**Background**

A rental firm hires out self-driving bases to trade fairs, hotels and laboratories, which bolt their own equipment on top. It needs a round mobile robot base that finds its own way indoors, with a charging dock. Hirers knock the units about, and depot staff repair them between jobs. Volume is 200 sets a year.

**Goals**

- Carry 30 kg rated and 70 kg at most, centred on top.
- Drive at 1.5 m/s, climb 10° with 30 kg, and cross a 20 mm step unloaded.
- Run 18 hours unloaded at a mean draw of 40 W; recharge by itself within 5 hours.
- See at least 300° around at one level, and objects ahead as low as 75 mm.
- Stop within 1 m from full speed with 30 kg aboard, without pitching over. One failed contact must not defeat the emergency stop.
- Stop short of a descending stair at every speed it drives.
- Give access to fuses and boards with the payload in place, and let a wheel be changed without lifting the top off.

**Constraints**

- Turn on the spot inside a 600 mm circle; payload face at most 300 mm high.
- Base and dock together at most 50 kg.
- Payload fixing: four M5 threads on a 240 mm square, to suit the firm's equipment frames.
- 24 V system with an outlet for hirers' equipment; dock fed at 230 V through an IEC 60320 C14 inlet.
- Indoor floors, dust, −10 to 60 °C.
- Making cost at most €4,500 a set.
- The maker is a general machine builder with machining, sheet-metal, welding and electronics assembly. Its suppliers cover castings, forgings, extrusions, mouldings, thermoforming, printed parts, springs, rubber, gears and coatings.

## Design

**1. Loads first**

For the loads I take the base at 41 kg, 1 over its budget, so it weighs 402 N empty, 697 N with 30 kg and 1,090 N with 70 kg. On 10°, with 2.5% rolling resistance, 30 kg asks 697 × 0.198 / 2 × 0.085 m = 5.9 N m of each wheel; 70 kg asks 9.2 N m.

**2. Drive wheels on the centre line**

Two driven wheels stand on the middle axis, with four castors around them. Wheels 150 mm behind the centre of the same 525 mm body would sweep 2 × (262.5 + 150) = 825 mm, against 600 allowed.

I buy 6.5 inch hub motors: 8 N m rated, 20 N m peak, and 169 rpm for 1.5 m/s. A gearmotor 100 mm long behind each tyre would reach x = 60, inside the battery's side at 70. Hub motors also spare the cost of a gearbox.

**3. Keeping the tyres on the floor**

With the front castors on a 20 mm step, the middle of a rigid base rises 20 × 183 / 314 ≈ 12 mm and the tyres hang. So each wheel gets 17.7 mm of droop and 15 mm of bump.

- **Guide.** A swinging arm is simpler, but with an 80 mm arm pivoted at axle height, rated torque would change the tyre's load by 94 × 85 / 80 = 100 N out of 160. A vertical slide avoids that. A milled aluminium block runs on two 12 mm hardened shafts, with two ball bushes on each.
- **Bushes.** The tyre stands 56.5 mm outboard of the shafts. At 70 kg that gives 345 × 56.5 / 53 / 2 = 184 N on each bush. Peak torque brings the worst one to about 0.4 kN, against 598 N static.
- **Springs.** Two coils give 122 N; with the carriage's weight each tyre carries 160 N empty. A rubber buffer of 35 N/mm joins in after 1 mm. Without it, 70 kg would put the castors on their 8 mm stops; with it, the base sinks 5.6 mm and each tyre carries about 345 N.
- **Bracket.** At full bump, springs and buffer push up with 690 N. In the 4.76 mm steel bracket that is 690 × 129 / 4 = 22 N m, or 142 MPa across the nut's hole, against 235.
- **Castors.** Bought 75 mm twin-wheel units, rated 60 kg each and carrying about 100 N at 70 kg. Each slides on a steel plunger in a turned housing.

**4. A low stack with a slot to see through**

The battery lies between the wheels, through an opening in the chassis plate. Standing on that plate, with the same room above it, it would lift the payload face by 63 mm to 331.

A scanner on top would be blocked by the payload, so the upper one looks out of a 31 mm slot under the top plate. Two 10 mm posts and one pedestal with a 40 mm neck bridge the slot. They hide 16° seen from the scanner's axis, or 32° if laser and lens are shaded separately. The pedestal also holds the stop button. A second scanner hangs upside down at the nose and scans 67.5 mm above the floor, with a tongue of the base plate as its guard.

With 690 N in the middle and the top plate's own 24 N, the pedestal takes 714 × 100 / 313 ≈ 230 N. Across its width, the aluminium top plate averages 230 × 213 / (490 × 4.76² / 6) ≈ 26 MPa, against a yield of about 240.

**5. A shell that takes knocks and comes off**

Four rolled aluminium panels, 2.66 mm thick, are replaced singly. A moulded shell would have only 200 shots a year to pay for its tool. Shell and top plate in steel of the same thickness would add about 8 kg and break the 50 kg limit. Front and rear panels are held by six screws from below, so they come off under a payload. The side panels' screws go in from above, so the deck has to come off first.

**6. Stopping**

The button has two contacts: one feeds the motor relay, the other a brake board that parts the motors from their driver. If the second sticks, the brake board stays fed, and the base might coast well past 1 m. In series ahead of both, either contact would cut the drive and brake; that isn't in the model yet. At a stop, one pair of phases closes through a resistor at once, and another is shorted about 0.8 s later, so a tall load isn't thrown forward.

Four infrared sensors look for edges, 55° from the plumb line and 45° outward, into the tyre tracks.

**7. Finding the dock and charging**

The upper scanner steers by a V, 45 mm deep, in the dock's face. Two sprung electrodes meet two 89 mm brass strips on the robot. With a contact face of 13 mm, the robot may arrive 38 mm off line. Both springs push with about 8 N together, less than the robot's 10 N of rolling resistance.

**Making, at 200 a year**

- Base plate, chassis plate, deck, axle caps, spring plates, brackets, battery cover, port panels and dock metalwork: laser-cut steel, bent where needed; no tools to pay for. Top plate and battery tray: the same in aluminium.
- Shell ribs, lugs and seam plates: laser-cut aluminium, welded in before powder coating.
- Uprights, posts, pedestal, castor housings, plungers, spacers, spring guides, sleeves and electrodes: turned. Shafts and plungers are ground where they run.
- Axle blocks: milled, both bush seats bored from one side.
- Sonar holders (1,000 a year), side skirts (400) and the dock front: moulded ABS with draft. The dock front joins the V, ribs and electrode guides in one piece.
- Contact block and rear skirt: printed nylon.
- Foam, rubber and silicone: cut from sheet. Side inserts: ABS sheet, bent hot. Springs: coiled. Contact strips: laser-cut brass.
- Three circuit boards: power, control and brake.
- Bought: motors, castors, bushes, buffers, scanners, sonars, edge sensors, battery, computer, driver, router, antennas, stop button, charger, relay module, mains inlet, sockets, rubber feet and fasteners.

**Cables**

Motor leads leave the axles inboard with slack for the travel, are tied to an upright, and rise through bushings with a 25 mm bore that pass their plugs. Leads to the stop button, upper scanner and sonars have 200 mm of slack, and are plugged in through the open front and rear.

**Assembly and service**

1. Build the base plate with uprights, shafts and battery tray; lower the wheel carriages and springs on.
2. Add the chassis plate with the lower scanner and edge sensors, then the suspension brackets; set the preload.
3. Fit motors and castors from below. Four screws and a cap release a motor's axle.
4. Add battery, cover, electronics and harness.
5. Fit side panels, deck and top plate, then the rear and front panels.
6. Build the dock; test stopping (also with each of the button's contacts held shut in turn), docking, slope, step and edges.

**Check**

- Payload: to be tested at 70 kg. The sums above hold with the load centred, but the chassis plate, and the top plate's peaks at its three supports, are still to be worked out. At 70 kg the castors have only 2.4 mm of travel left.
- 1.5 m/s: needs 169 rpm; not shown until the motor's speed under load is known at the battery's lowest 21 V.
- 10° with 30 kg: met, 5.9 of 8 N m, given a floor friction of about 0.3. With 70 kg it exceeds the rated torque, so only short climbs.
- 20 mm step: to be tested. The tyre needs a friction of at least 0.84 at the edge, which a smooth or dusty floor may not give, or a run-up, whose speed must be worked out first.
- 18 hours: 24 × 30 / 40 = 18.0, with no margin; to be tested. Ageing or cold takes it below, so the pack has to grow.
- Recharge: 3 hours at 10 A plus the taper, estimated at 4.5; to be tested.
- Sight: met around, about 328° against 300. Ahead, the scan lies 67.5 mm up while the base is level; what pitching adds at a distance is to be tested.
- Stop within 1 m: estimated at 0.7 m; to be tested, with pitching. Single contact fault: missed, as the button's second contact, if stuck, leaves the base coasting; once both are in series, to be tested with each held shut. What a contact stuck in the brake board's own relays does to the stopping distance has to be worked out before release.
- Stairs: missed above 0.8 m/s; below that, to be tested. Empty, 24 mm of reaction and 89 mm of braking fit the 153 mm seen ahead of the castors; from 1.5 m/s it needs about 360. With 70 kg the castors may pass the edge slightly even at 0.8. Driving faster only on floor mapped as free of drops doesn't cure that, as a map can be wrong.
- Access: met for the power board's fuses, behind the rear panel. Reaching the 5 A fuse at the battery, and changing the power and brake boards, the controller board, deep inside the front opening, and a wheel from below: to be tried. The battery still comes out from above.
- Turning circle: met, 535 mm over the charging strips, of 600. Payload face: met, 268 mm of 300.
- Mass: 45 kg by budget; to be weighed.
- M5 square, 24 V outlet and C14 inlet: met.
- −10 to 60 °C: to be tested. The pack has a thermistor because cold charging harms lithium cells. Ordinary ones take charge only from about 0 to 45 °C, so recharging beyond that needs cells rated for it, or a heated and cooled pack.
- Dust: not shown. The shell is open below and the boards are bare, so they need a coating or covers.
- Cost: not costed; to be added up before release. Hub motors, untooled sheet metal and only three moulded parts serve it.

Two weak spots remain. No brake holds the base on a slope without power; it creeps down 10° at an estimated 0.3 m/s. The bumper strips are plain, so nothing senses a collision.

To be done next; none of it is in the model that follows, and all four points hold up its release:

1. Stairs: add edge sensors that look farther ahead, with a reach worked out for 1.5 m/s and 70 kg.
2. Slope: add a brake that holds the base on 10° with 70 kg and no power, and closes only once it has slowed. The 18 hours have no margin for its current, and its weight takes from the 50 kg.
3. Collision: swap the strips for switching edges in the stop circuit, and work out the speed from which they stop the base harmlessly. Above that, a safety-rated scanner must slow it near people, which may break the €4,500.
4. Stop button: wire its two contacts in series, ahead of both motor relay and brake board.

design.py (build123d, millimetres) builds the pieces and their assembly, and ends with product, the parts list, where each made piece names the folder of its shop programs. Its other words: bodies: what moves as one, the first standing still; joins: how the copies of a body hold; joints: a tree, each at 0 in the pose drawn; holds_by: the pair that keeps a setting, or hand, or load; loose: taken away before the rest moves; stops: copies that meet at the end of a range; followers: pushed along until they touch; rolls: how it runs on the floor; springs: their two ends; cables: drawn only; order: each copy with the way it comes from, and how far; show: about six seconds of the product at work; along: threaded on before the wire is fixed; beside: lies by the product; bends: pressed aside as the other moves; in_place: wound, tied or threaded where it sits; carries: the load of its use; yearly: how many are made in a year; spec: the ratings, loads, sizes and flows of such a product; drives: what moves each axis; tools: tool points with their payload. Part 1 of 4:

FILE: design.py
"""Round indoor mobile robot base with two hub motors, four sprung castors and two lidars, and its charging dock.

The robot faces -y and its left side is +x. Angles round the shell count from the nose toward the left side.
"""

import math

from build123d import *


# ---------------------------------------------------------------- stock and screws
PLATE_T = 3.04  # steel plate of the frame
CHASSIS_T = 4.76  # the plate that bears the payload
SHEET_T = 1.9  # sheet of brackets and ribs
SKIN_T = 2.66  # aluminium of the shell
PITCH = {3: 0.5, 4: 0.7, 5: 0.8, 6: 1.0, 8: 1.25, 10: 1.5, 16: 1.0}  # M16 of panel parts is fine
CLEAR = {3: 3.4, 4: 4.5, 5: 5.5}
SINK = {3: 6.72, 4: 8.96, 5: 11.2}  # heads of ISO 10642
TAP_DEPTH = 12
DRILL_PAST = 3.5  # drilled hole under a blind thread
CLINCH_NUT = {4: (5.4, 7.9, 2), 6: (8.7, 11, 4)}  # shank, body and its height
CLINCH_STANDOFF = {3: (4.2, 10), 4: (7.1, 4)}  # outside and length
LEAD_IN = 0.5
DRAFT = 0.6  # degrees, on moulded walls
BOTH = (1, -1)


def quad(x, y):
    return [(x, y), (-x, y), (-x, -y), (x, -y)]


def pair(x, y):
    return [(x, y), (-x, y)]


def shifted(points, x, y):
    return [(u + x, v + y) for u, v in points]


def polar(r, a):
    return (r * math.sin(math.radians(a)), -r * math.cos(math.radians(a)))


def drafted(depth, times=1):
    return depth * math.tan(math.radians(times * DRAFT))


def turned(points, a):
    c, s = math.cos(math.radians(a)), math.sin(math.radians(a))
    return [(x * c - y * s, x * s + y * c) for x, y in points]


# ---------------------------------------------------------------- levels
BASE_Z = 52.5
BASE_TOP = BASE_Z + PLATE_T
CHASSIS_Z = 115.2
CHASSIS_TOP = CHASSIS_Z + CHASSIS_T
DECK_TOP = 232.5
DECK_Z = DECK_TOP - PLATE_T
HEIGHT = 268
TOP_T = 4.76
TOP_Z = HEIGHT - TOP_T

# ---------------------------------------------------------------- drive wheels and their suspension
TRACK = 365
WHEEL_R = 85
TYRE_W, TYRE_CROWN, TYRE_SHOULDER = 46, 2, 4.5
RIM_R = 66
CAP_R, CAP_TIP_R, CAP_RISE = 54.5, 40, 21  # the hub's conical outer cap
MAGNET_R, MAGNET_T, STACK = 62, 4, 28  # magnet ring and stack of the motor
AXLE_D, AXLE_FLATS, AXLE_END = 17, 14, 104
MOTOR_BEARINGS = ((17, 35, 10, -26), (12, 28, 8, 22))  # 6003 and 6001: bore, outside, width, place
DRIVE_X = 126
DRIVE_SHAFT_Y = 42
SHAFT_D = 11.98  # ground to run in bushes of 12
SHAFT_WAY = 14
SHAFT_SEAT, FOOT_SEAT_D = 12, 8  # reamed H7 in bracket and base plate, they set the shafts' pitch
SHAFT_FOOT_D, SHAFT_FOOT_L, SHAFT_FOOT_THREAD = 7.99, 2.8, 13
FOOT_WASHER = (15, 5.3, 1)  # ISO 7093 M5
BUSH_D, BUSH_L, BUSH_GAP = 21, 30, 23  # two LM12UU in each bore of H7: 380 N on one at peak torque with 70 kg, of 598 N
BUSH_STACK = 2 * BUSH_L + BUSH_GAP
SPACER_D = BUSH_D - 0.2
BLOCK_W = 36
AXLE_BLOCK_L, AXLE_BLOCK_H, AXLE_BLOCK_R = 116, BUSH_STACK + 3, 6
CLAMP_GAP = 0.2  # left between cap and block, so that the cap squeezes the flats
AXLE_SLOT_W, AXLE_SLOT_H = AXLE_D + 0.2, AXLE_FLATS - CLAMP_GAP
AXLE_BLOCK_Z = WHEEL_R - AXLE_FLATS / 2 + CLAMP_GAP
AXLE_BLOCK_TOP = AXLE_BLOCK_Z + AXLE_BLOCK_H
AXLE_CAP_L, AXLE_CAP_T = 44, 7.94
AXLE_CAP_Z = WHEEL_R - AXLE_FLATS / 2 - AXLE_CAP_T
AXLE_SCREWS = quad(9, 14)
SPRING_SEAT_D, SPRING_SEAT_T = 24, 2.5  # the flange of a spring's guide
RING_D, RING_T = 22, 5  # rubber end stops
BUFFER_D, BUFFER_H, BUFFER_THREAD, BUFFER_STUD = 30, 40, 8, 10
BUFFER_GAP = 1  # set by the preload screw: the empty robot rides on the coil springs, and a payload on the buffers too
BUMP = 15
DROOP = AXLE_BLOCK_Z - BASE_TOP - RING_T  # empty, the tyres need 11 with the front castors on a step of 20, and 12 at the foot of a ramp of 10 degrees
SPRING_PLATE_Z = AXLE_BLOCK_TOP + BUFFER_H + BUFFER_GAP
SPRING_PLATE_W, SPRING_PLATE_T = 30, 4.76
SPRING_GUIDE_D, SPRING_GUIDE_BORE, SPRING_GUIDE_L = 15.4, 12.5, SPRING_PLATE_Z - BUMP - AXLE_BLOCK_TOP
DRIVE_SPRING_Z = AXLE_BLOCK_TOP + SPRING_SEAT_T
DRIVE_SPRING = dict(wire=1.8, outer=19.5, active_coils=8, free_length=64, fitted_length=SPRING_PLATE_Z - DRIVE_SPRING_Z)  # 61 N as fitted, 19 N at full droop
SHAFT_SLIP = 12.4  # where a shaft passes the spring plate
PRELOAD_SCREW_L = 20
PRELOAD_WASHER = (12, 6.4, 1.6)  # ISO 7089 M6
BRACKET_W, BRACKET_IN, BRACKET_OUT, BRACKET_TOP = 50, 62, 88.5, 222
BRACKET_T = 4.76
BRACKET_HOLE = 6  # with play, as the shafts place the bracket
DRIVE_SHAFT_L = BRACKET_TOP + 2 - BASE_TOP
BRACKET_SCREWS = quad(14, 79)

# ---------------------------------------------------------------- castors
CASTORS = quad(123, -157)  # lifted and swung outward, their treads stay 3 inside the shell
CASTOR_R, CASTOR_HUB_R, CASTOR_TREAD, CASTOR_GAP = 37.5, 25, 24.5, 4
TRAIL = 26
FORK_W, FORK_T = 64, 3
CASTOR_H, CASTOR_RACE_D, CASTOR_RACE_H = 95, 56, 11
CASTOR_THREAD, CASTOR_STEM, CASTOR_FLATS, CASTOR_HEXAGON = 10, 15, 30, 5
CASTOR_AXLE_D = 8
CASTOR_SWEEP = 72
CASTOR_LIFT = 8
LOWER_BUSH, UPPER_BUSH = (23, 20, 20), (14, 12, 15)  # wrapped bushes in bores of H7: outside, bore, length
HOUSING_Z = CASTOR_H + RING_T + CASTOR_LIFT
HOUSING_D, HOUSING_H, HOUSING_ROOM = 32, 73, 21.5
HOUSING_FLANGE_D, HOUSING_FLANGE_T = 56, CHASSIS_Z - HOUSING_Z
HOUSING_SCREWS = [polar(23, a) for a in (0, 120, -120)]
HOUSING_TOP = HOUSING_Z + HOUSING_H
SPRING_ROOF = HOUSING_TOP - UPPER_BUSH[2]
PLUNGER_D, PLUNGER_BODY, PLUNGER_THREAD = 19.97, 35, 18  # f7 in the lower bush
CIRCLIP_GROOVE, CIRCLIP_SLOT, CIRCLIP_T = 11.5, 1.1, 1  # DIN 471 for a shaft of 12
CASTOR_WASHER = (24, 13, 2.5)  # ISO 7089 M12: outside, bore, thickness
CIRCLIP_Z = HOUSING_TOP + RING_T + CASTOR_WASHER[2]
GROOVE_Z = CIRCLIP_Z + CIRCLIP_T - CIRCLIP_SLOT - CASTOR_H
PLUNGER_L = CIRCLIP_Z + 3.5 - CASTOR_H
PLUNGER_SOCKET, SOCKET_FLATS, SOCKET_DEPTH, SOCKET_HOLE = 6, 6.1, 6, 8  # for a hexagon key of 6
CASTOR_RING_D = 30
CASTOR_SPRING_Z = CASTOR_H + PLUNGER_BODY
CASTOR_SPRING = dict(wire=2.5, outer=19.5, active_coils=6.5, free_length=38, fitted_length=SPRING_ROOF - CASTOR_SPRING_Z)  # 25 N as fitted, 12 N/mm; it goes in through the lower bush

# ---------------------------------------------------------------- frame
BASE_R, GUARD_R = 240, 53
CHASSIS_R = 248
DECK_R = 249
TOP_R = 245
WHEEL_WELL = [(153, 87), (209, 87), (209, 57), (229.5, 43)]  # half of the opening for tyre and cap
BLOCK_WELL = [(105, 61), (153, 61)]  # and for the axle block in the chassis plate
AXLE_WELL = [(100, 25), (153, 25)]  # and in the base plate, where cap and motor come out from below
UPRIGHT_D = 15.875
FRAME_UPRIGHTS = quad(95, 78) + quad(190, 101)
GUARD_UPRIGHTS = pair(42, -172)  # they carry the lidar's guard, behind its field of view
LOWER_UPRIGHTS = FRAME_UPRIGHTS + GUARD_UPRIGHTS
POSTS = pair(150, -100)
POST_D = 10
RIM_SCREWS = [polar(229, 0), *pair(*polar(227, 45))]  # the deck's screws that show under the top plate's edge
DECK_SCREWS = RIM_SCREWS + pair(150, 100) + pair(55, 215)
UPPER_UPRIGHTS = POSTS + DECK_SCREWS
CABLE_HOLES, CABLE_HOLE_D = quad(93, -121), 30  # the motors' and the router's plugs pass their bushings
LEAD_D, LEAD_Z, LEAD_RISE, TIE_W, TIE_T = 6, 82, 42, 3.6, 1.2  # a motor's lead rises along an upright, and is tied to it at this height
DECK_CAP_HOLE, DECK_CAP_D, DECK_CAP_H = 50, 59, 3
SKIRT_H, SKIRT_FLARE, SKIRT_T, SKIRT_FOOT, SKIRT_SCREW_R = 24.5, 7, 2.5, 2.8, 230
SIDE_SKIRT, REAR_SKIRT = (34, 31), (20, 12)  # half angles of the skirt and of its two screws
SKIRT_SCREWS = [polar(SKIRT_SCREW_R, a + s * kind[1]) for a, kind in ((90, SIDE_SKIRT), (-90, SIDE_SKIRT), (180, REAR_SKIRT)) for s in BOTH]
PAYLOAD_RING = [polar(237.5, a) for a in range(0, 360, 30) if a != 180]  # a pedestal screw takes the twelfth place
PAYLOAD_CROSSES = [p for x, y in quad(31.5, 65) for p in shifted([(0, 0), (20, 0), (0, 20), (-20, 0), (0, -20)], x, y)]
PAYLOAD_M5 = quad(120, 120) + pair(150, 100)

# ---------------------------------------------------------------- stop button and its pedestal
STOP_Y = 213
STOP_TOP, STOP_RIM_D, STOP_SKIRT_D, STOP_TRAVEL = 289, 32, 27, 4
STOP_HOLE = 33  # the top plate lifts over the button's head
PEDESTAL_D, PEDESTAL_NECK, PEDESTAL_FLANGE = 60, 40, 5
PEDESTAL_H = TOP_Z - DECK_TOP
PEDESTAL_BORE, PEDESTAL_WEB, PEDESTAL_CUP = 30, 3, 9
COLLAR_D, COLLAR_BORE = STOP_HOLE - 0.5, 28.6  # it fills the top plate's hole round the button, and places the plate
PEDESTAL_SCREWS = [polar(25, a) for a in range(0, 360, 90)]
STOP_SEAT = TOP_Z - PEDESTAL_CUP
PANEL_HOLE = 16.2  # for the 16 mm barrels of switches and sockets

# ---------------------------------------------------------------- shell
SHELL_R = 262.5
SHELL_IN = SHELL_R - SKIN_T
SHELL_Z, SHELL_H = 72.5, 160
FRONT_END, SIDE_START, REAR_SEAM, REAR_GAP = 75.6, 77.2, 128, 0.1
SIDE_END = REAR_SEAM - REAR_GAP
FRONT_HALF, SIDE_HALF, REAR_HALF = FRONT_END, (SIDE_END - SIDE_START) / 2, 180 - REAR_SEAM - REAR_GAP
SIDE_MIDDLE = SIDE_START + SIDE_HALF
FRONT_CORNER, REAR_CORNER = 12, 5
NOTCH_HALF, NOTCH_H = 20.5, 5  # in the front panel's lower edge, over the lower lidar
INSERT_Z, INSERT_DEPTH, INSERT_LONG, INSERT_SHORT, INSERT_T = 156, 25, 104, 73, 2
SEAM_PLATE = (74.3, 85, 82, 215)  # from and to in degrees, from and to in height
SEAM_MIDDLE = sum(SEAM_PLATE[:2]) / 2
WINDOW_W, WINDOW_H = 20, 64  # the radio's window in the seam plate, behind the insert
ANTENNA_W, ANTENNA_H, ANTENNA_T = 10, 46, 1
PORT_Z, PORT_SLOT_W, PORT_SLOT_H = 154.5, 24, 107
RIB_IN, RIB_Z, RIB_UPSTAND, RIB_SETBACK = 250, 220.6, 10.4, 1
EDGING_H = 8
STRIP_T, BUMPER_H, TRIM_H, TRIM_SETBACK = 1.5, 7.5, 5.5, 2.2
LUG_IN, LUG_W, LUG_T, LUG_SCREW_R = 232, 30, 4.76, 240
FRONT_LUGS, SIDE_LUGS, REAR_LUGS = (20, -20, 52, -52), (92, 114, -92, -114), (156, -156)
SERVICE_LUGS = FRONT_LUGS + REAR_LUGS  # screwed from below: front and rear panel come off with deck and payload in place
LUGS = SERVICE_LUGS + SIDE_LUGS

# ---------------------------------------------------------------- sensors
SONAR_LOW, SONAR_HIGH = 126.5, 146
FRONT_SONARS = [(0, SONAR_LOW), (50, SONAR_HIGH), (-50, SONAR_HIGH)]
REAR_SONARS = [(161, SONAR_HIGH), (-161, SONAR_HIGH)]
SONARS = FRONT_SONARS + REAR_SONARS
SONAR_D, SONAR_PITCH, SONAR_HOLE, SONAR_CAN = 16, 24, 17, 12
SONAR_FACE_D, SONAR_FACE_H = 12, 0.8
SONAR_SEAT, SONAR_SCREW_X, SONAR_PLUG, HOLDER_WALL = 251, 24.5, 6, 2
LIDAR_D, LIDAR_H, LIDAR_BASE_H, LIDAR_SCAN = 72, 41.2, 17, 32.7
LIDAR_SCREWS = [polar(27, a) for a in (180, 60, -60)]
UPPER_LIDAR_Y, UPPER_SCAN = -50, 244
LOWER_LIDAR_Y, LOWER_SCAN = -200, 67.5
UPPER_LIDAR_Z, LOWER_LIDAR_Z = UPPER_SCAN - LIDAR_SCAN, LOWER_SCAN + LIDAR_SCAN
LIDAR_BRACKET_IN, LIDAR_BRACKET_OUT, LIDAR_BRACKET_L = 40, 60, 70
LIDAR_BRACKET_SCREWS = quad(53.5, 25)
CLIFFS = quad(80, -198)  # the bends of the cliff sensors' brackets, under the chassis plate beside each castor
CLIFF_YAW, CLIFF_TILT = 45, 55  # outward, and up from the plumb line: each looks under the shell's edge at the floor ahead of its castor and in the tyre's track
CLIFF_HEADINGS = (CLIFF_YAW, -CLIFF_YAW, CLIFF_YAW - 180, 180 - CLIFF_YAW)
CLIFF_W, CLIFF_H, CLIFF_T, CLIFF_HOOD, CLIFF_PLUG = 26, 12, 5, 3, 4
CLIFF_BRACKET_W, CLIFF_FOOT, CLIFF_FLANGE, CLIFF_DOWN = 28, 14, 20.5, 14  # from the bend: both legs, and the sensor's middle
CLIFF_STUD_X, CLIFF_STUD_L = 9, 12
CLIFF_FOOT_STUDS, CLIFF_SEAT_STUDS = pair(CLIFF_STUD_X, -9), pair(CLIFF_STUD_X, 0)

# ---------------------------------------------------------------- battery and electronics
BATTERY_W, BATTERY_L, BATTERY_H = 140, 200, 85
PAD_W, PAD_L, PAD_T, PAD_SQUEEZE = 70, 180, 8, 2.5
LINER_L, LINER_H, LINER_T, LINER_ROOM = 110, 54, 4, 3  # foam on the tray's walls, squeezed by a quarter
TRAY_W, TRAY_L, TRAY_H = BATTERY_W + 2 * LINER_ROOM, BATTERY_L + 2 * LINER_ROOM, 64  # inside its walls
TRAY_SIDE, TRAY_END, TRAY_RELIEF, TRAY_EAR, TRAY_PLAY = 120, 134, 4, 85.5, 0.6
TRAY_SCREWS = quad(79, 75)
BATTERY_Z = BASE_TOP + SHEET_T
COVER_Z = BATTERY_Z + BATTERY_H + PAD_T - PAD_SQUEEZE
COVER_TOP = COVER_Z + SHEET_T
COVER_IN, COVER_OUT = 72, 89.5
COVER_SCREWS = quad(83.5, 45)
PC_Y, PC_W, PC_L, PC_H = 41, 114, 110, 46
PC_Z = COVER_Z + CLINCH_STANDOFF[4][1]
PC_SCREWS = quad(62, 40)
PC_PORTS, PC_PORT_Z = range(-45, 46, 18), 30
DRIVER_Y, DRIVER_W, DRIVER_L, DRIVER_H = -170, 130, 90, 31
DRIVER_SCREWS = quad(70, 20)
DRIVER_PLUGS, DRIVER_PLUG_Y = {"left": 52, "right": -52, "left sensors": 31, "right sensors": -31, "supply": -10, "can": 10}, 37
BRAKE_W, BRAKE_L, BRAKE_STANDOFF_H = 150, 56, 30  # it stands over the driver, on its screws
BRAKE_PLUGS = {"motor": (63, 0), "driver": (50, -19), "coils": (0, 22)}  # the first two on each side
ROUTER_Y, ROUTER_W, ROUTER_H = 165, 58, 25
ROUTER_SCREWS = [(0, 20), (0, -20)]
FLANGE_T = 2  # mounting ears of the bought units
BOARD_T, STANDOFF_H, BOARD_HOLE = 1.6, 8, {3: 3.2, 4: 4.3}
STANDOFFS = {3: (5.5, 6, 6.5), 4: (7, 8, 8)}  # across flats, stud, and depth of the thread
POWER_Y, POWER_W, POWER_L = 158, 150, 92
POWER_SCREWS = quad(70, 41) + [(0, 41), (0, -41)]
POWER_PLUGS = {"battery": (-20, -38), "motors": (-20, -8), "dock": (-47, 42), "charge": (-21, 42), "stop": (-6, 11.5), "brake": (-3, 1), "button": (-8, 21), "outlets": (56, 38), "computer": (66, 6), "control": (-2, -20), "router": (55, -39)}
MAIN_FUSE_AT, MAIN_FUSE_PEG = (-56, -30), 2.4  # its holder has a peg
CONTROL_Y, CONTROL_W, CONTROL_L = -66, 110, 64
CONTROL_SCREWS = quad(51, 28)
CONTROL_PLUGS = {"power": (32, 26), "can": (-32, 26), "serial": (-12, 26), "sonar 1": (0, -26), "sonar 2": (19, -26), "sonar 3": (-19, -26), "sonar 4": (38, -26), "sonar 5": (-38, -26),
                 "cliff 1": (-50, -4), "cliff 2": (-50, -12), "cliff 3": (-50, 12), "cliff 4": (-50, 4)}
PORT_FACE, PORT_W, PORT_TONGUE, PORT_FROM, PORT_TO, PORT_FOOT = 251.5, 74, 30, 98, 212, 227
PORT_SCREWS = pair(27.5, -235)
PORT_LEVELS = (190, 163, 136)
CONTACT_LEVELS = (95, 142.5)
CONTACT_W, CONTACT_H, CONTACT_FACE = 95, 15, 264
CONTACT_STRIP_W, CONTACT_STRIP_H, CONTACT_STRIP_T = 89, 10, 4.76
CONTACT_SCREW_X, CONTACT_BACK = 20, 248.5
SLEEVE_D, SLEEVE_BORE, SLEEVE_L = 6, 4.3, CONTACT_FACE - CONTACT_STRIP_T - CONTACT_BACK
CONTACT_FOOT_SCREWS, CONTACT_FOOT_T = pair(35, 236), 4
TERMINAL_T = 0.8

# ---------------------------------------------------------------- dock; its pieces count from the foot of its face
DOCK_Y, DOCK_Z = 291.5, 28.48
DOCK_W, DOCK_D, DOCK_H, DOCK_R = 345, 135, 267.5, 20
DOCK_T, DOCK_HEM = 1.52, 22
DOCK_WALL, DOCK_LIP, DOCK_LIP_IN, DOCK_LIP_OUT = 3, 44, 4.2, 1.7
HEAT_SET_D, HEAT_SET_L = 4, 4  # heat-set M3
RECESS_W, RECESS_H, RECESS_DEPTH, RECESS_Z = 254, 60, 45, 214.5
VENT_D, VENT_PITCH, VENT_COLUMNS, VENT_ROWS, VENT_Y, VENT_Z = 9.5, 16, 4, 10, 76.5, 101
DOCK_SCREW_Y, DOCK_SCREW_LEVELS = 37.5, (26.5, 128, 229.5)
INLET_Y, INLET_Z = 81, 214
INLET_CUT_W, INLET_CUT_H, INLET_SCREW = 27.5, 47.5, 20  # IEC 60320 C14 inlet with switch and fuse
DOCK_FLOOR_W, DOCK_FLOOR_FROM = 338.6, 6
HEM_SCREWS = pair(160, 60) + pair(160, 115)
FEET, FOOT_D, FOOT_H, FOOT_SEAT = pair(112, 24) + pair(112, 120), 30, 30, 5.5
DOCK_BACK = DOCK_D - SHEET_T
KEYHOLES, KEYHOLE_D, KEYHOLE_L = pair(110, 232), 9, 10  # for two screws in the wall
CHARGER_W, CHARGER_H, CHARGER_T, CHARGER_Z = 215, 115, 50, 90
CHARGER_SCREWS = quad(75, 25)
SWITCH_UNIT_W, SWITCH_UNIT_H, SWITCH_UNIT_T, SWITCH_UNIT_Z = 90, 55, 28, 205
SWITCH_UNIT_SCREWS = pair(30, 0)
EARTH_AT, COVER_EARTH_AT = (140, 75), (85, 215)  # studs in the floor and in the far side
LOCK_WASHER_T = 0.5  # toothed, under each earth terminal
DOCK_RIBS, DOCK_RIB_T, DOCK_RIB_END = (40, 90, 140), 1.8, 17  # behind the electrodes
ELECTRODE_D, ELECTRODE_HEAD, ELECTRODE_COLLAR, ELECTRODE_STEM = 16, 22, 10.6, 8
ELECTRODE_NOSE, ELECTRODE_THREAD = 1.5, 8
ELECTRODE_TIP, ELECTRODE_PLAY = CONTACT_FACE - DOCK_Y, 4  # docked, the strips hold them in the middle of their travel
NOSE_D, NOSE_OUT, NOSE_FLOOR, NOSE_END = 22, 16, 14, 24
ELECTRODE_SPRING = dict(wire=0.9, outer=13, active_coils=5, free_length=26, fitted_length=NOSE_FLOOR - ELECTRODE_TIP - ELECTRODE_HEAD)  # 4 N on the strip, 1.6 N right out: too little to roll the robot off

ON_FLOOR = (Align.CENTER, Align.CENTER, Align.MIN)
HANGING = (Align.CENTER, Align.CENTER, Align.MAX)
FLIP = Rot(180, 0, 0)

# Holes of the frame's plates, by their screws
DRIVE_SHAFTS = quad(DRIVE_X, DRIVE_SHAFT_Y)
HOUSING_FIXINGS = [p for x, y in CASTORS for p in shifted(HOUSING_SCREWS, x, y)]
BRACKET_FIXINGS = [p for s in BOTH for p in shifted(BRACKET_SCREWS, s * DRIVE_X, 0)]
SERVICE_FIXINGS, LUG_FIXINGS = ([polar(LUG_SCREW_R, a) for a in lugs] for lugs in (SERVICE_LUGS, SIDE_LUGS))
DRIVER_FIXINGS = shifted(DRIVER_SCREWS, 0, DRIVER_Y)
PORT_FIXINGS = [p for s in BOTH for p in turned(PORT_SCREWS, s * REAR_SEAM)]
LOWER_LIDAR_FIXINGS = shifted(LIDAR_SCREWS, 0, LOWER_LIDAR_Y)
CLIFF_FIXINGS = [p for (x, y), a in zip(CLIFFS, CLIFF_HEADINGS) for p in shifted(turned(CLIFF_FOOT_STUDS, a), x, y)]
PEDESTAL_FIXINGS = shifted(PEDESTAL_SCREWS, 0, STOP_Y)
ROUTER_FIXINGS = shifted(ROUTER_SCREWS, 0, ROUTER_Y)
BASE_TAPS = {3: SKIRT_SCREWS, 4: TRAY_SCREWS}
CHASSIS_TAPS = {3: shifted(POWER_SCREWS, 0, POWER_Y), 4: LUG_FIXINGS + PORT_FIXINGS + COVER_SCREWS + CONTACT_FOOT_SCREWS + DRIVER_FIXINGS, 5: BRACKET_FIXINGS}
CHASSIS_SINKS = {3: LOWER_LIDAR_FIXINGS, 5: GUARD_UPRIGHTS}
DECK_TAPS = {3: shifted(LIDAR_BRACKET_SCREWS, 0, UPPER_LIDAR_Y)}
TOP_TAPS = {4: PAYLOAD_RING + PAYLOAD_CROSSES, 5: PAYLOAD_M5}
TOP_SINKS = {4: PEDESTAL_FIXINGS, 5: POSTS}
COVER_STANDOFFS = {3: shifted(CONTROL_SCREWS, 0, CONTROL_Y), 4: shifted(PC_SCREWS, 0, PC_Y)}


# ================================================================ shared features
def holes(points, d, z=0):
    """Plain holes right through, along z."""
    with Locations(*[(x, y, z) for x, y in points]):
        Hole(d / 2)


def sunk_holes(points, size, z, turn=Rot()):
    """Holes for countersunk screws whose heads lie flush at height z."""
    with Locations(*[Pos(x, y, z) * turn for x, y in points]):
        CounterSinkHole(CLEAR[size] / 2, SINK[size] / 2, counter_sink_angle=90)


def blind_thread(size, depth=TAP_DEPTH):
    """The room of a blind tapped hole that runs down from z = 0, with its drill's point."""
    core, end = (size - PITCH[size]) / 2, -depth - DRILL_PAST
    with BuildPart() as room:
        with BuildSketch(Plane.XZ):
            Polygon((0, 0), (0, end - 0.6 * core), (core, end), (core, -depth), (size / 2, -depth), (size / 2, 0), align=None)
        revolve(axis=Axis.Z)
    return room.part


def drilled_hole(d, depth):
    """The room of a blind hole that runs down from z = 0, with its drill's point."""
    return make_turned((0, 0), (0, -depth - 0.3 * d), (d / 2, -depth), (d / 2, 0))


def sector(r0, r1, a0, a1, z=0):
    """A piece of a ring round the robot's axis, at height z."""
    with BuildSketch(Plane.XY.offset(z)) as ring:
        with BuildLine():
            for r in (r0, r1):
                ThreePointArc(polar(r, a0), polar(r, (a0 + a1) / 2), polar(r, a1))
            for a in (a0, a1):
                Line(polar(r0, a), polar(r1, a))
        make_face()
    return ring.sketch


def tangent(a, z=0, r=SHELL_R):
    """The plane that touches the shell at angle a: x runs round it, y up, z outward."""
    return Plane((*polar(r, a), z), x_dir=(*polar(1, a + 90), 0), z_dir=(*polar(1, a), 0))


def bent(plane, corners, t, radii):
    """The section of a bent sheet: corners of its middle line, thickness, and the inner radius of each bend."""
    with BuildSketch(plane) as section:
        with BuildLine() as middle:
            Polyline(*corners)
            for corner, r in zip(corners[1:-1], radii):
                fillet(middle.vertices().sort_by_distance((*corner, 0))[0], r + t / 2)
        trace(line_width=t)
    return section.sketch


def hat(plane, inner, outer, height, t):
    """A hat section that stands on its two feet: half widths inside and over the feet, and its height over all."""
    half = [(outer, t / 2), (inner + t / 2, t / 2), (inner + t / 2, height - t / 2)]
    return bent(plane, half + [(-u, v) for u, v in half[::-1]], t, [t] * 4)


def well(half):
    """An opening for a drive wheel, from the corners of its one half."""
    with BuildSketch() as opening:
        Polygon(*[(x, -y) for x, y in half], *half[::-1], align=None)
        fillet(opening.vertices(), 5)
        mirror(about=Plane.YZ)
    return opening.sketch


def make_ring(outer, bore, height):
    with BuildPart() as ring:
        Cylinder(outer / 2, height, align=ON_FLOOR)
        Hole(bore / 2)
    return ring.part


def make_coil(spring):
    """The room that a coil spring takes as fitted."""
    return make_ring(spring["outer"], spring["outer"] - 2 * spring["wire"], spring["fitted_length"])


# ================================================================ frame
def make_base_plate():
    """The lowest plate. Its round tongue guards the lower lidar."""
    castor_x, castor_y = CASTORS[0]
    with BuildPart() as plate:
        with BuildSketch() as outline:
            Circle(BASE_R)
            with Locations(*CASTORS):
                Circle(CASTOR_SWEEP, mode=Mode.SUBTRACT)
            with Locations((0, castor_y)):
                Rectangle(2 * castor_x, BASE_R, align=(Align.CENTER, Align.MAX), mode=Mode.SUBTRACT)
                Rectangle(2 * GUARD_R, castor_y - LOWER_LIDAR_Y, align=(Align.CENTER, Align.MAX))
            with Locations((0, LOWER_LIDAR_Y)):
                Circle(GUARD_R)
            fillet([v for v in outline.vertices() if abs(math.hypot(v.X, v.Y) - BASE_R) < 0.01 and abs(v.Y) > 1], 2)
        extrude(amount=PLATE_T)
        extrude(well(AXLE_WELL + WHEEL_WELL), amount=PLATE_T, both=True, mode=Mode.SUBTRACT)
        holes(LOWER_UPRIGHTS, CLEAR[5])
        holes(DRIVE_SHAFTS, FOOT_SEAT_D)
        holes(ROUTER_FIXINGS, CLEAR[3])
        for size, points in BASE_TAPS.items():
            holes(points, size)
    return plate.part


def make_chassis_plate():
    """Carries castors, shell and electronics. The battery's tray and the drive carriages stand through it."""
    with BuildPart() as plate:
        with BuildSketch():
            Circle(CHASSIS_R)
            RectangleRounded(TRAY_W + 2 * (SHEET_T + TRAY_PLAY), TRAY_L + 2 * (SHEET_T + TRAY_PLAY), 4, mode=Mode.SUBTRACT)
        extrude(amount=CHASSIS_T)
        extrude(well(BLOCK_WELL + WHEEL_WELL), amount=CHASSIS_T, both=True, mode=Mode.SUBTRACT)
        holes(FRAME_UPRIGHTS + UPPER_UPRIGHTS + HOUSING_FIXINGS, CLEAR[5])
        holes(SERVICE_FIXINGS, CLEAR[4] + 0.5)
        holes(CLIFF_FIXINGS, CLEAR[3])
        holes(CASTORS, HOUSING_D + 0.4)
        holes(CABLE_HOLES, CABLE_HOLE_D)
        for size, points in CHASSIS_SINKS.items():
            sunk_holes(points, size, CHASSIS_T)
        for size, points in CHASSIS_TAPS.items():
            holes(points, size)
    return plate.part


def make_deck():
    """The floor of the lidar slot."""
    with BuildPart() as deck:
        Cylinder(DECK_R, PLATE_T, align=ON_FLOOR)
        holes([(0, UPPER_LIDAR_Y)], LIDAR_D + 4)
        holes(pair(DRIVE_X, 0), DECK_CAP_HOLE)
        holes([(0, STOP_Y)], PEDESTAL_BORE)
        holes(UPPER_UPRIGHTS, CLEAR[5])
        holes(PEDESTAL_FIXINGS, CLEAR[4])
        for size, points in DECK_TAPS.items():
            holes(points, size)
    return deck.part


def make_top_plate():
    """Takes the user's equipment on its tapped holes."""
    with BuildPart() as plate:
        Cylinder(TOP_R, TOP_T, align=ON_FLOOR)
        holes([(0, STOP_Y)], STOP_HOLE)
        for size, points in TOP_TAPS.items():
            holes(points, size)
        for size, points in TOP_SINKS.items():
            sunk_holes(points, size, TOP_T)
    return plate.part


def make_rod(d, length):
    """A chamfered rod with M5 in both ends."""
    with BuildPart() as rod:
        Cylinder(d / 2, length, align=ON_FLOOR)
        chamfer(rod.edges().filter_by(GeomType.CIRCLE), LEAD_IN)
        with Locations(FLIP, Pos(0, 0, length)):
            add(blind_thread(5), mode=Mode.SUBTRACT)
    return rod.part


def make_lower_upright():
    return make_rod(UPRIGHT_D, CHASSIS_Z - BASE_TOP)


def make_upper_upright():
    return make_rod(UPRIGHT_D, DECK_Z - CHASSIS_TOP)


def make_slot_post():
    """A slim spacer in the lidar's view; one screw runs through top plate, post and deck into an upright."""
    return make_ring(POST_D, CLEAR[5], PEDESTAL_H)


def make_pedestal():
    """The top plate's third leg. The stop button is mounted in its web."""
    with BuildPart() as pedestal:
        Cylinder(PEDESTAL_NECK / 2, PEDESTAL_H, align=ON_FLOOR)
        with Locations((0, 0, 0), (0, 0, PEDESTAL_H - PEDESTAL_FLANGE)):
            Cylinder(PEDESTAL_D / 2, PEDESTAL_FLANGE, align=ON_FLOOR)
        Cylinder(COLLAR_D / 2, PEDESTAL_H + TOP_T, align=ON_FLOOR)
        chamfer(pedestal.edges().group_by(Axis.Z)[-1], 0.3)
        with Locations((0, 0, PEDESTAL_H + TOP_T)):
            Hole(COLLAR_BORE / 2, TOP_T + PEDESTAL_CUP)
        Cylinder(PEDESTAL_BORE / 2, PEDESTAL_H - PEDESTAL_CUP - PEDESTAL_WEB, align=ON_FLOOR, mode=Mode.SUBTRACT)
        Hole(PANEL_HOLE / 2)
        holes(PEDESTAL_SCREWS, 4)
    return pedestal.part


def make_skirt(half, screw):
    """A flared guard on the base plate's edge, with two feet."""
    with BuildPart() as skirt:
        with BuildSketch(Plane(origin=(0, 0, 0), x_dir=(*polar(1, -half), 0), z_dir=(*polar(1, -half - 90), 0))):
            Polygon((BASE_R - SKIRT_T, 0), (BASE_R, 0), (BASE_R + SKIRT_FLARE, SKIRT_H), (BASE_R + SKIRT_FLARE - SKIRT_T, SKIRT_H), align=None)
        revolve(axis=Axis.Z, revolution_arc=2 * half)
        for s in BOTH:
            split(bisect_by=Plane(origin=(0, 0, 0), z_dir=(*polar(1, s * (half + 90)), drafted(1, 5))), keep=Keep.BOTTOM)
            extrude(sector(SKIRT_SCREW_R - 6, BASE_R - 0.5, s * screw - 1.7, s * screw + 1.7), amount=SKIRT_FOOT, dir=(0, 0, 1))
        holes([polar(SKIRT_SCREW_R, s * screw) for s in BOTH], CLEAR[3])
    return skirt.part


def make_side_skirt():
    return make_skirt(*SIDE_SKIRT)


def make_rear_skirt():
    return make_skirt(*REAR_SKIRT)


# ================================================================ suspension
def bush_bore():
    """The seat of two ball bushes and their spacer from its mouth at z = 0, with its shoulder and a way for the shaft."""
    return make_turned((0, 0), (BUSH_D / 2 + LEAD_IN, 0), (BUSH_D / 2, LEAD_IN), (BUSH_D / 2, BUSH_STACK), (SHAFT_WAY / 2, BUSH_STACK), (SHAFT_WAY / 2, AXLE_BLOCK_H), (0, AXLE_BLOCK_H))


def make_axle_block():
    """Slides on two shafts, and takes the motor's axle by its flats. The springs' guides keep the bushes on their shoulders."""
    with BuildPart() as block:
        with BuildSketch():
            RectangleRounded(BLOCK_W, AXLE_BLOCK_L, AXLE_BLOCK_R)
        extrude(amount=AXLE_BLOCK_H)
        Box(BLOCK_W, AXLE_SLOT_W, AXLE_SLOT_H, align=ON_FLOOR, mode=Mode.SUBTRACT)
        with Locations(*[Pos(0, s * DRIVE_SHAFT_Y, AXLE_BLOCK_H) * FLIP for s in BOTH]):
            add(bush_bore(), mode=Mode.SUBTRACT)
        with Locations(*[Pos(x, y) * FLIP for x, y in AXLE_SCREWS]):
            add(blind_thread(5), mode=Mode.SUBTRACT)
        with Locations((0, 0, AXLE_BLOCK_H)):
            add(blind_thread(BUFFER_THREAD), mode=Mode.SUBTRACT)
    return block.part


def make_bush_spacer():
    """Holds a shaft's two bushes apart, so that they take the wheel's moments as plain side loads."""
    return make_ring(SPACER_D, SHAFT_WAY, BUSH_GAP)


def make_spring_guide():
    """Seats a drive spring and keeps it off the shaft. Its end meets the spring plate before the spring is solid."""
    with BuildPart() as guide:
        Cylinder(SPRING_GUIDE_D / 2, SPRING_GUIDE_L, align=ON_FLOOR)
        chamfer(guide.edges().group_by(Axis.Z)[-1], 0.3)
        Cylinder(SPRING_SEAT_D / 2, SPRING_SEAT_T, align=ON_FLOOR)
        Hole(SPRING_GUIDE_BORE / 2)
    return guide.part


def make_axle_cap():
    """Squeezes the axle's lower flat."""
    with BuildPart() as cap:
        with BuildSketch():
            RectangleRounded(BLOCK_W, AXLE_CAP_L, AXLE_BLOCK_R)
        extrude(amount=AXLE_CAP_T)
        sunk_holes(AXLE_SCREWS, 5, 0, FLIP)
    return cap.part


def make_spring_plate():
    """The upper seat of a wheel's two springs and its buffer; the preload screw bears on its middle."""
    with BuildPart() as plate:
        with BuildSketch():
            SlotCenterToCenter(2 * DRIVE_SHAFT_Y, SPRING_PLATE_W, rotation=90)
        extrude(amount=SPRING_PLATE_T)
        holes([(0, s * DRIVE_SHAFT_Y) for s in BOTH], SHAFT_SLIP)
    return plate.part


def make_suspension_bracket():
    """Holds the shafts' tops. It is screwed down once the block slides freely from stop to stop."""
    with BuildPart() as bracket:
        extrude(hat(Plane.YZ, BRACKET_IN, BRACKET_OUT, BRACKET_TOP - CHASSIS_TOP, BRACKET_T), amount=BRACKET_W / 2, both=True)
        holes(BRACKET_SCREWS, BRACKET_HOLE)
        holes([(0, s * DRIVE_SHAFT_Y) for s in BOTH], SHAFT_SEAT)
        holes([(0, 0)], CLINCH_NUT[6][0])
    return bracket.part


def make_drive_shaft():
    """Its shoulder lies on z = 0, and its foot stands in the base plate."""
    with BuildPart() as shaft:
        Cylinder(SHAFT_D / 2, DRIVE_SHAFT_L, align=ON_FLOOR)
        chamfer(shaft.edges().group_by(Axis.Z)[-1], LEAD_IN)
        Cylinder(SHAFT_FOOT_D / 2, SHAFT_FOOT_L, align=HANGING)
        chamfer(shaft.edges().group_by(Axis.Z)[0], LEAD_IN)
        with Locations(Pos(0, 0, -SHAFT_FOOT_L) * FLIP):
            add(blind_thread(5, SHAFT_FOOT_THREAD), mode=Mode.SUBTRACT)
    return shaft.part


def make_stop_ring():
    """Rubber, a little tight on its shaft."""
    return make_ring(RING_D, SHAFT_D - 0.4, RING_T)


def make_castor_ring():
    """Rubber; it ends a castor's way up."""
    return make_ring(CASTOR_RING_D, PLUNGER_D - 0.4, RING_T)


def make_drive_spring():
    return make_coil(DRIVE_SPRING)


def make_castor_spring():
    return make_coil(CASTOR_SPRING)


def make_castor_housing():
    """Guides a castor's plunger in two bushes, with the spring between them. Its flange bears under the chassis plate."""
    lower, upper, roof = LOWER_BUSH[0] / 2, UPPER_BUSH[0] / 2, SPRING_ROOF - HOUSING_Z
    with BuildPart() as housing:
        Cylinder(HOUSING_D / 2, HOUSING_H, align=ON_FLOOR)
        chamfer(housing.edges().group_by(Axis.Z)[-1], 2 * LEAD_IN)
        Cylinder(HOUSING_FLANGE_D / 2, HOUSING_FLANGE_T, align=ON_FLOOR)
        add(make_turned((0, 0), (lower + LEAD_IN, 0), (lower, LEAD_IN), (lower, LOWER_BUSH[2]), (HOUSING_ROOM / 2, LOWER_BUSH[2]), (HOUSING_ROOM / 2, roof),
                        (upper, roof), (upper, HOUSING_H - LEAD_IN), (upper + LEAD_IN, HOUSING_H), (0, HOUSING_H)), mode=Mode.SUBTRACT)
        holes(HOUSING_SCREWS, 5)
    return housing.part


def make_castor_plunger():
    """The castor's stem is screwed into its foot on the bench: a key holds the socket in its top, and a spanner has the bare hexagon."""
    with BuildPart() as plunger:
        Cylinder(PLUNGER_D / 2, PLUNGER_BODY, align=ON_FLOOR)
        chamfer(plunger.edges().filter_by(GeomType.CIRCLE), LEAD_IN)
        Cylinder(SHAFT_D / 2, PLUNGER_L, align=ON_FLOOR)
        chamfer(plunger.edges().group_by(Axis.Z)[-1], LEAD_IN)
        with Locations((0, 0, GROOVE_Z)):
            add(make_ring(PLUNGER_D, CIRCLIP_GROOVE, CIRCLIP_SLOT), mode=Mode.SUBTRACT)
        with Locations(FLIP):
            add(blind_thread(CASTOR_THREAD, PLUNGER_THREAD), mode=Mode.SUBTRACT)
        with Locations((0, 0, PLUNGER_L)):
            add(drilled_hole(PLUNGER_SOCKET, SOCKET_HOLE), mode=Mode.SUBTRACT)
        with BuildSketch(Plane.XY.offset(PLUNGER_L)):
            RegularPolygon(SOCKET_FLATS / 2, 6, major_radius=False)
        extrude(amount=-SOCKET_DEPTH, mode=Mode.SUBTRACT)
    return plunger.part


# ================================================================ shell; its pieces lie round the robot's axis
def make_band(r0, r1, a0, a1, height):
    with BuildPart() as band:
        extrude(sector(r0, r1, a0, a1), amount=height, dir=(0, 0, 1))
    return band.part


def make_panel(a0, a1, corners):
    """A rolled blank of the shell, with the corner radii at its two ends."""
    with BuildPart() as panel:
        add(make_band(SHELL_IN, SHELL_R, a0, a1, SHELL_H))
        for a, r in zip((a0, a1), corners):
            fillet([panel.edges().sort_by_distance((*polar(SHELL_R - SKIN_T / 2, a), z))[0] for z in (0, SHELL_H)], r)
    return panel.part


def sonar_holes(sonars):
    step = math.degrees(SONAR_PITCH / 2 / SHELL_R)
    with Locations(*[tangent(a + s * step, z - SHELL_Z) for a, z in sonars for s in BOTH]):
        Cylinder(SONAR_HOLE / 2, 4 * SKIN_T, mode=Mode.SUBTRACT)


def port_slot(a):
    """The upright slot that two panels share at a rear seam."""
    with BuildSketch(tangent(a, PORT_Z - SHELL_Z)) as slot:
        SlotOverall(PORT_SLOT_H, PORT_SLOT_W, rotation=90)
    return slot.sketch


def insert_outline(plane, reach, play):
    """The trapezoid at a front seam. The plane lies at its middle; it reaches so far across the seam."""
    x0, x1, long, short = -INSERT_DEPTH / 2, INSERT_DEPTH / 2 - play, INSERT_LONG / 2 - play, INSERT_SHORT / 2 - play
    with BuildSketch(plane) as outline:
        Polygon((x0 - reach, -long), (x0, -long), (x1, -short), (x1, short), (x0, long), (x0 - reach, long), align=None)
        fillet(outline.vertices().group_by(Axis.X)[-1], 6)
    return outline.sketch


INSERT_MIDDLE = SIDE_START + math.degrees(INSERT_DEPTH / 2 / SHELL_R)


def make_front_panel():
    with BuildPart() as panel:
        add(make_panel(-FRONT_HALF, FRONT_HALF, (FRONT_CORNER, FRONT_CORNER)))
        sonar_holes(FRONT_SONARS)
        extrude(sector(SHELL_IN - 1, SHELL_R + 1, -NOTCH_HALF, NOTCH_HALF), amount=NOTCH_H, dir=(0, 0, 1), mode=Mode.SUBTRACT)
        for s in BOTH:  # the notch's ends slope
            with BuildSketch(tangent(s * NOTCH_HALF)):
                Rectangle(math.sqrt(2) * NOTCH_H, math.sqrt(2) * NOTCH_H, rotation=45)
            extrude(amount=2 * SKIN_T, both=True, mode=Mode.SUBTRACT)
    return panel.part


def make_left_panel():
    with BuildPart() as panel:
        add(make_panel(SIDE_START, SIDE_END, (FRONT_CORNER, REAR_CORNER)))
        extrude(insert_outline(tangent(INSERT_MIDDLE, INSERT_Z - SHELL_Z), 5, 0), amount=10, both=True, mode=Mode.SUBTRACT)
        extrude(port_slot(REAR_SEAM), amount=10, both=True, mode=Mode.SUBTRACT)
    return panel.part


def make_right_panel():
    with BuildPart() as panel:
        add(make_left_panel())
        mirror(about=Plane.YZ, mode=Mode.REPLACE)
    return panel.part


def make_rear_panel():
    window = math.degrees((CONTACT_W / 2 + 1) / SHELL_IN)
    with BuildPart() as panel:
        add(make_panel(180 - REAR_HALF, 180 + REAR_HALF, (REAR_CORNER, REAR_CORNER)))
        sonar_holes(REAR_SONARS)
        for s in BOTH:
            extrude(port_slot(s * REAR_SEAM), amount=10, both=True, mode=Mode.SUBTRACT)
        for z in CONTACT_LEVELS:
            extrude(sector(SHELL_IN - 1, SHELL_R + 1, 180 - window, 180 + window, z - SHELL_Z), amount=CONTACT_H / 2 + 0.7, both=True, mode=Mode.SUBTRACT)
    return panel.part


def make_seam_plate():
    """Welded behind a side panel's front end: it backs the insert round the radio's window, and the front panel laps it."""
    a0, a1, z0, z1 = SEAM_PLATE
    with BuildPart() as plate:
        add(make_band(SHELL_IN - SKIN_T, SHELL_IN, (a0 - a1) / 2, (a1 - a0) / 2, z1 - z0))
        with BuildSketch(tangent(0, INSERT_Z - z0)):
            RectangleRounded(WINDOW_W, WINDOW_H, 4)
        extrude(amount=10, both=True, mode=Mode.SUBTRACT)
    return plate.part


def make_side_insert():
    """The black cover that fills the notch and the seam."""
    with BuildPart() as insert:
        with Locations((0, 0, -INSERT_LONG)):
            add(make_band(SHELL_IN, SHELL_IN + INSERT_T, -10, 10, 2 * INSERT_LONG))
        extrude(insert_outline(tangent(0), math.radians(SIDE_START - FRONT_END) * SHELL_R - 0.6, 0.4), amount=10, both=True, mode=Mode.INTERSECT)
    return insert.part


def make_shell_lug():
    """Its hole takes a clinch nut on the front and rear panel, and a screw with play on the sides."""
    with BuildPart() as lug:
        with BuildSketch() as outline:
            with Locations((0, -LUG_IN)):
                Rectangle(LUG_W, SHELL_R, align=(Align.CENTER, Align.MAX))
            Circle(SHELL_IN, mode=Mode.INTERSECT)
            fillet(outline.vertices().group_by(Axis.Y)[-1], 5)
        extrude(amount=LUG_T)
        holes([(0, -LUG_SCREW_R)], CLINCH_NUT[4][0])
    return lug.part


def rib_half(half, setback):
    """Half the angle of a rib's flat part, between its two bends."""
    return half - setback - math.degrees(2 * SHEET_T / RIB_IN)


FRONT_RIB, SIDE_RIB, REAR_RIB = rib_half(FRONT_HALF, RIB_SETBACK), rib_half(SIDE_HALF, RIB_SETBACK / 2), rib_half(REAR_HALF, 0)

def make_rib(half):
    """Keeps a panel's upper edge round and carries the edging; its ends are bent up to close the channel."""
    with BuildPart() as rib:
        add(make_band(RIB_IN, SHELL_IN, -half, half, SHEET_T))
        end = bent(tangent(half, 0, SHELL_IN), [(0, SHEET_T / 2), (1.5 * SHEET_T + 0.001, SHEET_T / 2), (1.5 * SHEET_T + 0.001, RIB_UPSTAND)], SHEET_T, [SHEET_T])
        upstand = extrude(end, amount=SHELL_IN - RIB_IN, dir=(*polar(-1, half), 0))
        mirror(upstand, about=Plane.YZ)
    return rib.part


def make_front_rib():
    return make_rib(FRONT_RIB)


def make_side_rib():
    return make_rib(SIDE_RIB)


def make_rear_rib():
    return make_rib(REAR_RIB)


def make_edging(half):
    """Black foam trim between shell and deck; it is no seal."""
    return make_band(RIB_IN - 0.5, SHELL_IN, -half, half, EDGING_H)


def make_front_edging():
    return make_edging(FRONT_RIB)


def make_side_edging():
    return make_edging(SIDE_RIB)


def make_rear_edging():
    return make_edging(REAR_RIB)


def make_bumper(half):
    """The rubber strip round a panel's foot; the trim strip lies between its raised ends."""
    with BuildPart() as strip:
        add(make_band(SHELL_R, SHELL_R + STRIP_T, -half, half, BUMPER_H + TRIM_H))
        extrude(sector(SHELL_IN, SHELL_R + 2 * STRIP_T, TRIM_SETBACK - half, half - TRIM_SETBACK, BUMPER_H), amount=TRIM_H, dir=(0, 0, 1), mode=Mode.SUBTRACT)
    return strip.part


def make_front_bumper():
    return make_bumper(FRONT_HALF)


def make_side_bumper():
    return make_bumper(SIDE_HALF)


def make_rear_bumper():
    return make_bumper(REAR_HALF)


def make_trim(half):
    return make_band(SHELL_R, SHELL_R + STRIP_T, TRIM_SETBACK + 0.1 - half, half - TRIM_SETBACK - 0.1, TRIM_H)


def make_front_trim():
    return make_trim(FRONT_HALF)


def make_side_trim():
    return make_trim(SIDE_HALF)


def make_rear_trim():
    return make_trim(REAR_HALF)


def make_sonar_holder():
    """Bonded behind a pair of holes in the shell. The module's board lies on its collars, at y = 0."""
    with BuildPart() as holder:
        with BuildSketch(Plane.XZ):
            RectangleRounded(60, 24, 3)
        extrude(amount=SONAR_CAN)
        with Locations((0, SONAR_SEAT, 0)):
            Cylinder(SHELL_IN - HOLDER_WALL, 30, mode=Mode.SUBTRACT)
        with BuildSketch(Plane.XZ):
            with Locations(*pair(SONAR_PITCH / 2, 0)):
                Circle(SONAR_D / 2 + HOLDER_WALL)
        extrude(amount=SONAR_CAN, taper=-2 * DRAFT)
        with BuildSketch(Plane.XZ):  # screw bosses
            with Locations(*pair(SONAR_SCREW_X - 2, 0)):
                SlotCenterToCenter(4, 4.4)
        extrude(amount=SONAR_CAN, taper=-2 * DRAFT)
        with BuildSketch(Plane.XZ):
            with Locations(*pair(SONAR_PITCH / 2, 0)):
                Circle(SONAR_D / 2 + 0.3)
        extrude(amount=SONAR_CAN, taper=DRAFT, mode=Mode.SUBTRACT)
        with BuildSketch(Plane.XZ):
            with Locations(*pair(SONAR_SCREW_X, 0)):
                Circle(0.85)
        extrude(amount=SONAR_CAN, mode=Mode.SUBTRACT)
        with Locations((0, SONAR_SEAT, 0)):
            Cylinder(SHELL_IN, 30, mode=Mode.INTERSECT)
    return holder.part


# ================================================================ brackets, contacts and boards
def make_battery_tray():
    """Its four lined walls stand in the chassis plate's opening, and keep the pack off that edge. Four ears are screwed to the base plate."""
    knee, ear_y = 2 * SHEET_T, TRAY_SIDE / 2 + TRAY_RELIEF
    with BuildPart() as tray:
        with BuildSketch():
            Rectangle(TRAY_W - knee, TRAY_L - knee)
            with Locations(*[(0, s * TRAY_SCREWS[0][1]) for s in BOTH]):
                RectangleRounded(2 * TRAY_EAR, 2 * (TRAY_SCREWS[0][1] - ear_y), 3)
            with Locations(*quad((TRAY_W - knee) / 2, ear_y - TRAY_RELIEF / 2)):
                SlotOverall(2 * TRAY_RELIEF, TRAY_RELIEF, mode=Mode.SUBTRACT)
        extrude(amount=SHEET_T)
        for plane, inside, length in ((Plane.XZ, TRAY_W, TRAY_SIDE), (Plane.YZ, TRAY_L, TRAY_END)):
            for s in BOTH:
                wall = s * (inside + SHEET_T) / 2
                extrude(bent(plane, [(wall - s * 2 * knee, SHEET_T / 2), (wall, SHEET_T / 2), (wall, TRAY_H)], SHEET_T, [SHEET_T]), amount=length / 2, both=True)
        holes(TRAY_SCREWS, CLEAR[4])
    return tray.part


def make_battery_liner():
    """At its free thickness."""
    with BuildPart() as liner:
        with BuildSketch():
            RectangleRounded(LINER_H, LINER_L, 5)
        extrude(amount=LINER_T)
    return liner.part


def make_battery_cover():
    """Holds the battery down, and is the shelf of computer and controller. Their standoffs lie flush below, so no screw points at the cells."""
    with BuildPart() as cover:
        extrude(hat(Plane.XZ, COVER_IN, COVER_OUT, COVER_TOP - CHASSIS_TOP, SHEET_T), amount=BATTERY_L / 2, both=True)
        holes(COVER_SCREWS, CLEAR[4])
        for size, points in COVER_STANDOFFS.items():
            holes(points, CLINCH_STANDOFF[size][0])
    return cover.part


def make_battery_pad():
    """At its free thickness; the cover squeezes it by 30% onto the battery."""
    with BuildPart() as pad:
        with BuildSketch():
            RectangleRounded(PAD_W, PAD_L, 5)
        extrude(amount=PAD_T)
    return pad.part


def make_lidar_bracket():
    """Hangs under the deck, feet up."""
    with BuildPart() as bracket:
        extrude(hat(Plane.XZ, LIDAR_BRACKET_IN, LIDAR_BRACKET_OUT, DECK_Z - UPPER_LIDAR_Z + SHEET_T, SHEET_T), amount=LIDAR_BRACKET_L / 2, both=True)
        holes(LIDAR_BRACKET_SCREWS, CLEAR[3])
        holes(LIDAR_SCREWS, CLEAR[3])
    return bracket.part


CLIFF_SEAT = Pos(0, 0, -SHEET_T / 2) * Rot(180 - CLIFF_TILT, 0, 0) * Pos(0, -CLIFF_DOWN, SHEET_T / 2)  # a cliff sensor's back on its bracket; z is the beam


def make_cliff_bracket():
    """Its foot lies under z = 0, and its flange aims the sensor down and toward -y. Clinched studs place the bracket and the sensor."""
    middle, tilt = -SHEET_T / 2, math.radians(CLIFF_TILT)
    with BuildPart() as bracket:
        section = bent(Plane.YZ, [(-CLIFF_FOOT, middle), (0, middle), (CLIFF_FLANGE * math.cos(tilt), middle - CLIFF_FLANGE * math.sin(tilt))], SHEET_T, [SHEET_T])
        extrude(section, amount=CLIFF_BRACKET_W / 2, both=True)
        fillet([e for e in bracket.edges().filter_by(GeomType.LINE) if abs(e.length - SHEET_T) < 0.01], 2)
        holes(CLIFF_FOOT_STUDS, 3)
        with Locations(CLIFF_SEAT):
            holes(CLIFF_SEAT_STUDS, 3)
    return bracket.part


def make_port_panel():
    """Stands behind a slot in the shell on two feet; its tongue runs down past the chassis plate. Its face lies on y = 0."""
    foot_w, knee = PORT_W / 2 - PORT_TONGUE / 2 - 3, 2 * PLATE_T + 2
    with BuildPart() as panel:
        with BuildSketch(Plane.XZ) as face:
            with Locations((0, knee)):
                Rectangle(PORT_W, PORT_TO - CHASSIS_TOP - knee, align=(Align.CENTER, Align.MIN))
                Rectangle(PORT_TONGUE, CHASSIS_TOP + knee - PORT_FROM, align=(Align.CENTER, Align.MAX))
            fillet(face.vertices().group_by(Axis.Y)[0] + face.vertices().group_by(Axis.Y)[-1], 4)
            with Locations(*[(0, z - CHASSIS_TOP) for z in PORT_LEVELS]):
                Circle(PANEL_HOLE / 2, mode=Mode.SUBTRACT)
        extrude(amount=-PLATE_T)
        for s in BOTH:
            foot = bent(Plane.YZ.offset(s * (PORT_W - foot_w) / 2), [(PLATE_T / 2, knee), (PLATE_T / 2, PLATE_T / 2), (PORT_FACE - PORT_FOOT, PLATE_T / 2)], PLATE_T, [PLATE_T])
            extrude(foot, amount=foot_w / 2, both=True)
        holes(shifted(PORT_SCREWS, 0, PORT_FACE), CLEAR[4])
    return panel.part


def make_contact_block():
    """Insulates the two charging strips, and holds them out through the rear panel. It counts from the chassis plate's middle."""
    levels = [z - CHASSIS_TOP for z in CONTACT_LEVELS]
    screws = [p for z in levels for p in pair(CONTACT_SCREW_X, z)]
    with BuildPart() as block:
        with BuildSketch(Plane.XZ.offset(-CONTACT_BACK)):
            with Locations((0, sum(levels) / 2)):
                RectangleRounded(CONTACT_W, levels[1] - levels[0] + CONTACT_H, 3)
        extrude(amount=-5)
        with BuildSketch(Plane.XZ.offset(-CONTACT_BACK)):
            with Locations(*[(0, z) for z in levels]):
                RectangleRounded(CONTACT_W, CONTACT_H, 3)
        extrude(amount=CONTACT_BACK + 1 - CONTACT_FACE)
        with BuildSketch(Plane.XZ.offset(CONTACT_STRIP_T - CONTACT_FACE)):
            with Locations(*[(0, z) for z in levels]):
                RectangleRounded(CONTACT_STRIP_W + 0.6, CONTACT_STRIP_H + 0.6, 2)
        extrude(amount=-CONTACT_STRIP_T, mode=Mode.SUBTRACT)
        with BuildSketch(Plane.XZ.offset(-CONTACT_BACK)):
            with Locations(*screws):
                Circle(SLEEVE_D / 2 + 0.2)
        extrude(amount=-SLEEVE_L, mode=Mode.SUBTRACT)
        with Locations((0, CONTACT_BACK, 0)):
            Box(CONTACT_W - 10, 20, CONTACT_FOOT_T, align=(Align.CENTER, Align.MAX, Align.MIN))
        with BuildSketch(Plane.YZ):  # gusset
            Polygon((CONTACT_BACK - 18, CONTACT_FOOT_T), (CONTACT_BACK, CONTACT_FOOT_T), (CONTACT_BACK, levels[1]), align=None)
        extrude(amount=2, both=True)
        holes(CONTACT_FOOT_SCREWS, CLEAR[4])
    return block.part


def make_contact_strip():
    with BuildPart() as strip:
        with BuildSketch():
            RectangleRounded(CONTACT_STRIP_W, CONTACT_STRIP_H, 2)
        extrude(amount=CONTACT_STRIP_T)
        holes(pair(CONTACT_SCREW_X, 0), 4)
    return strip.part


def make_contact_sleeve():
    """Takes the screw's force and the charging current from terminal to strip, past the plastic."""
    return make_ring(SLEEVE_D, SLEEVE_BORE, SLEEVE_L)
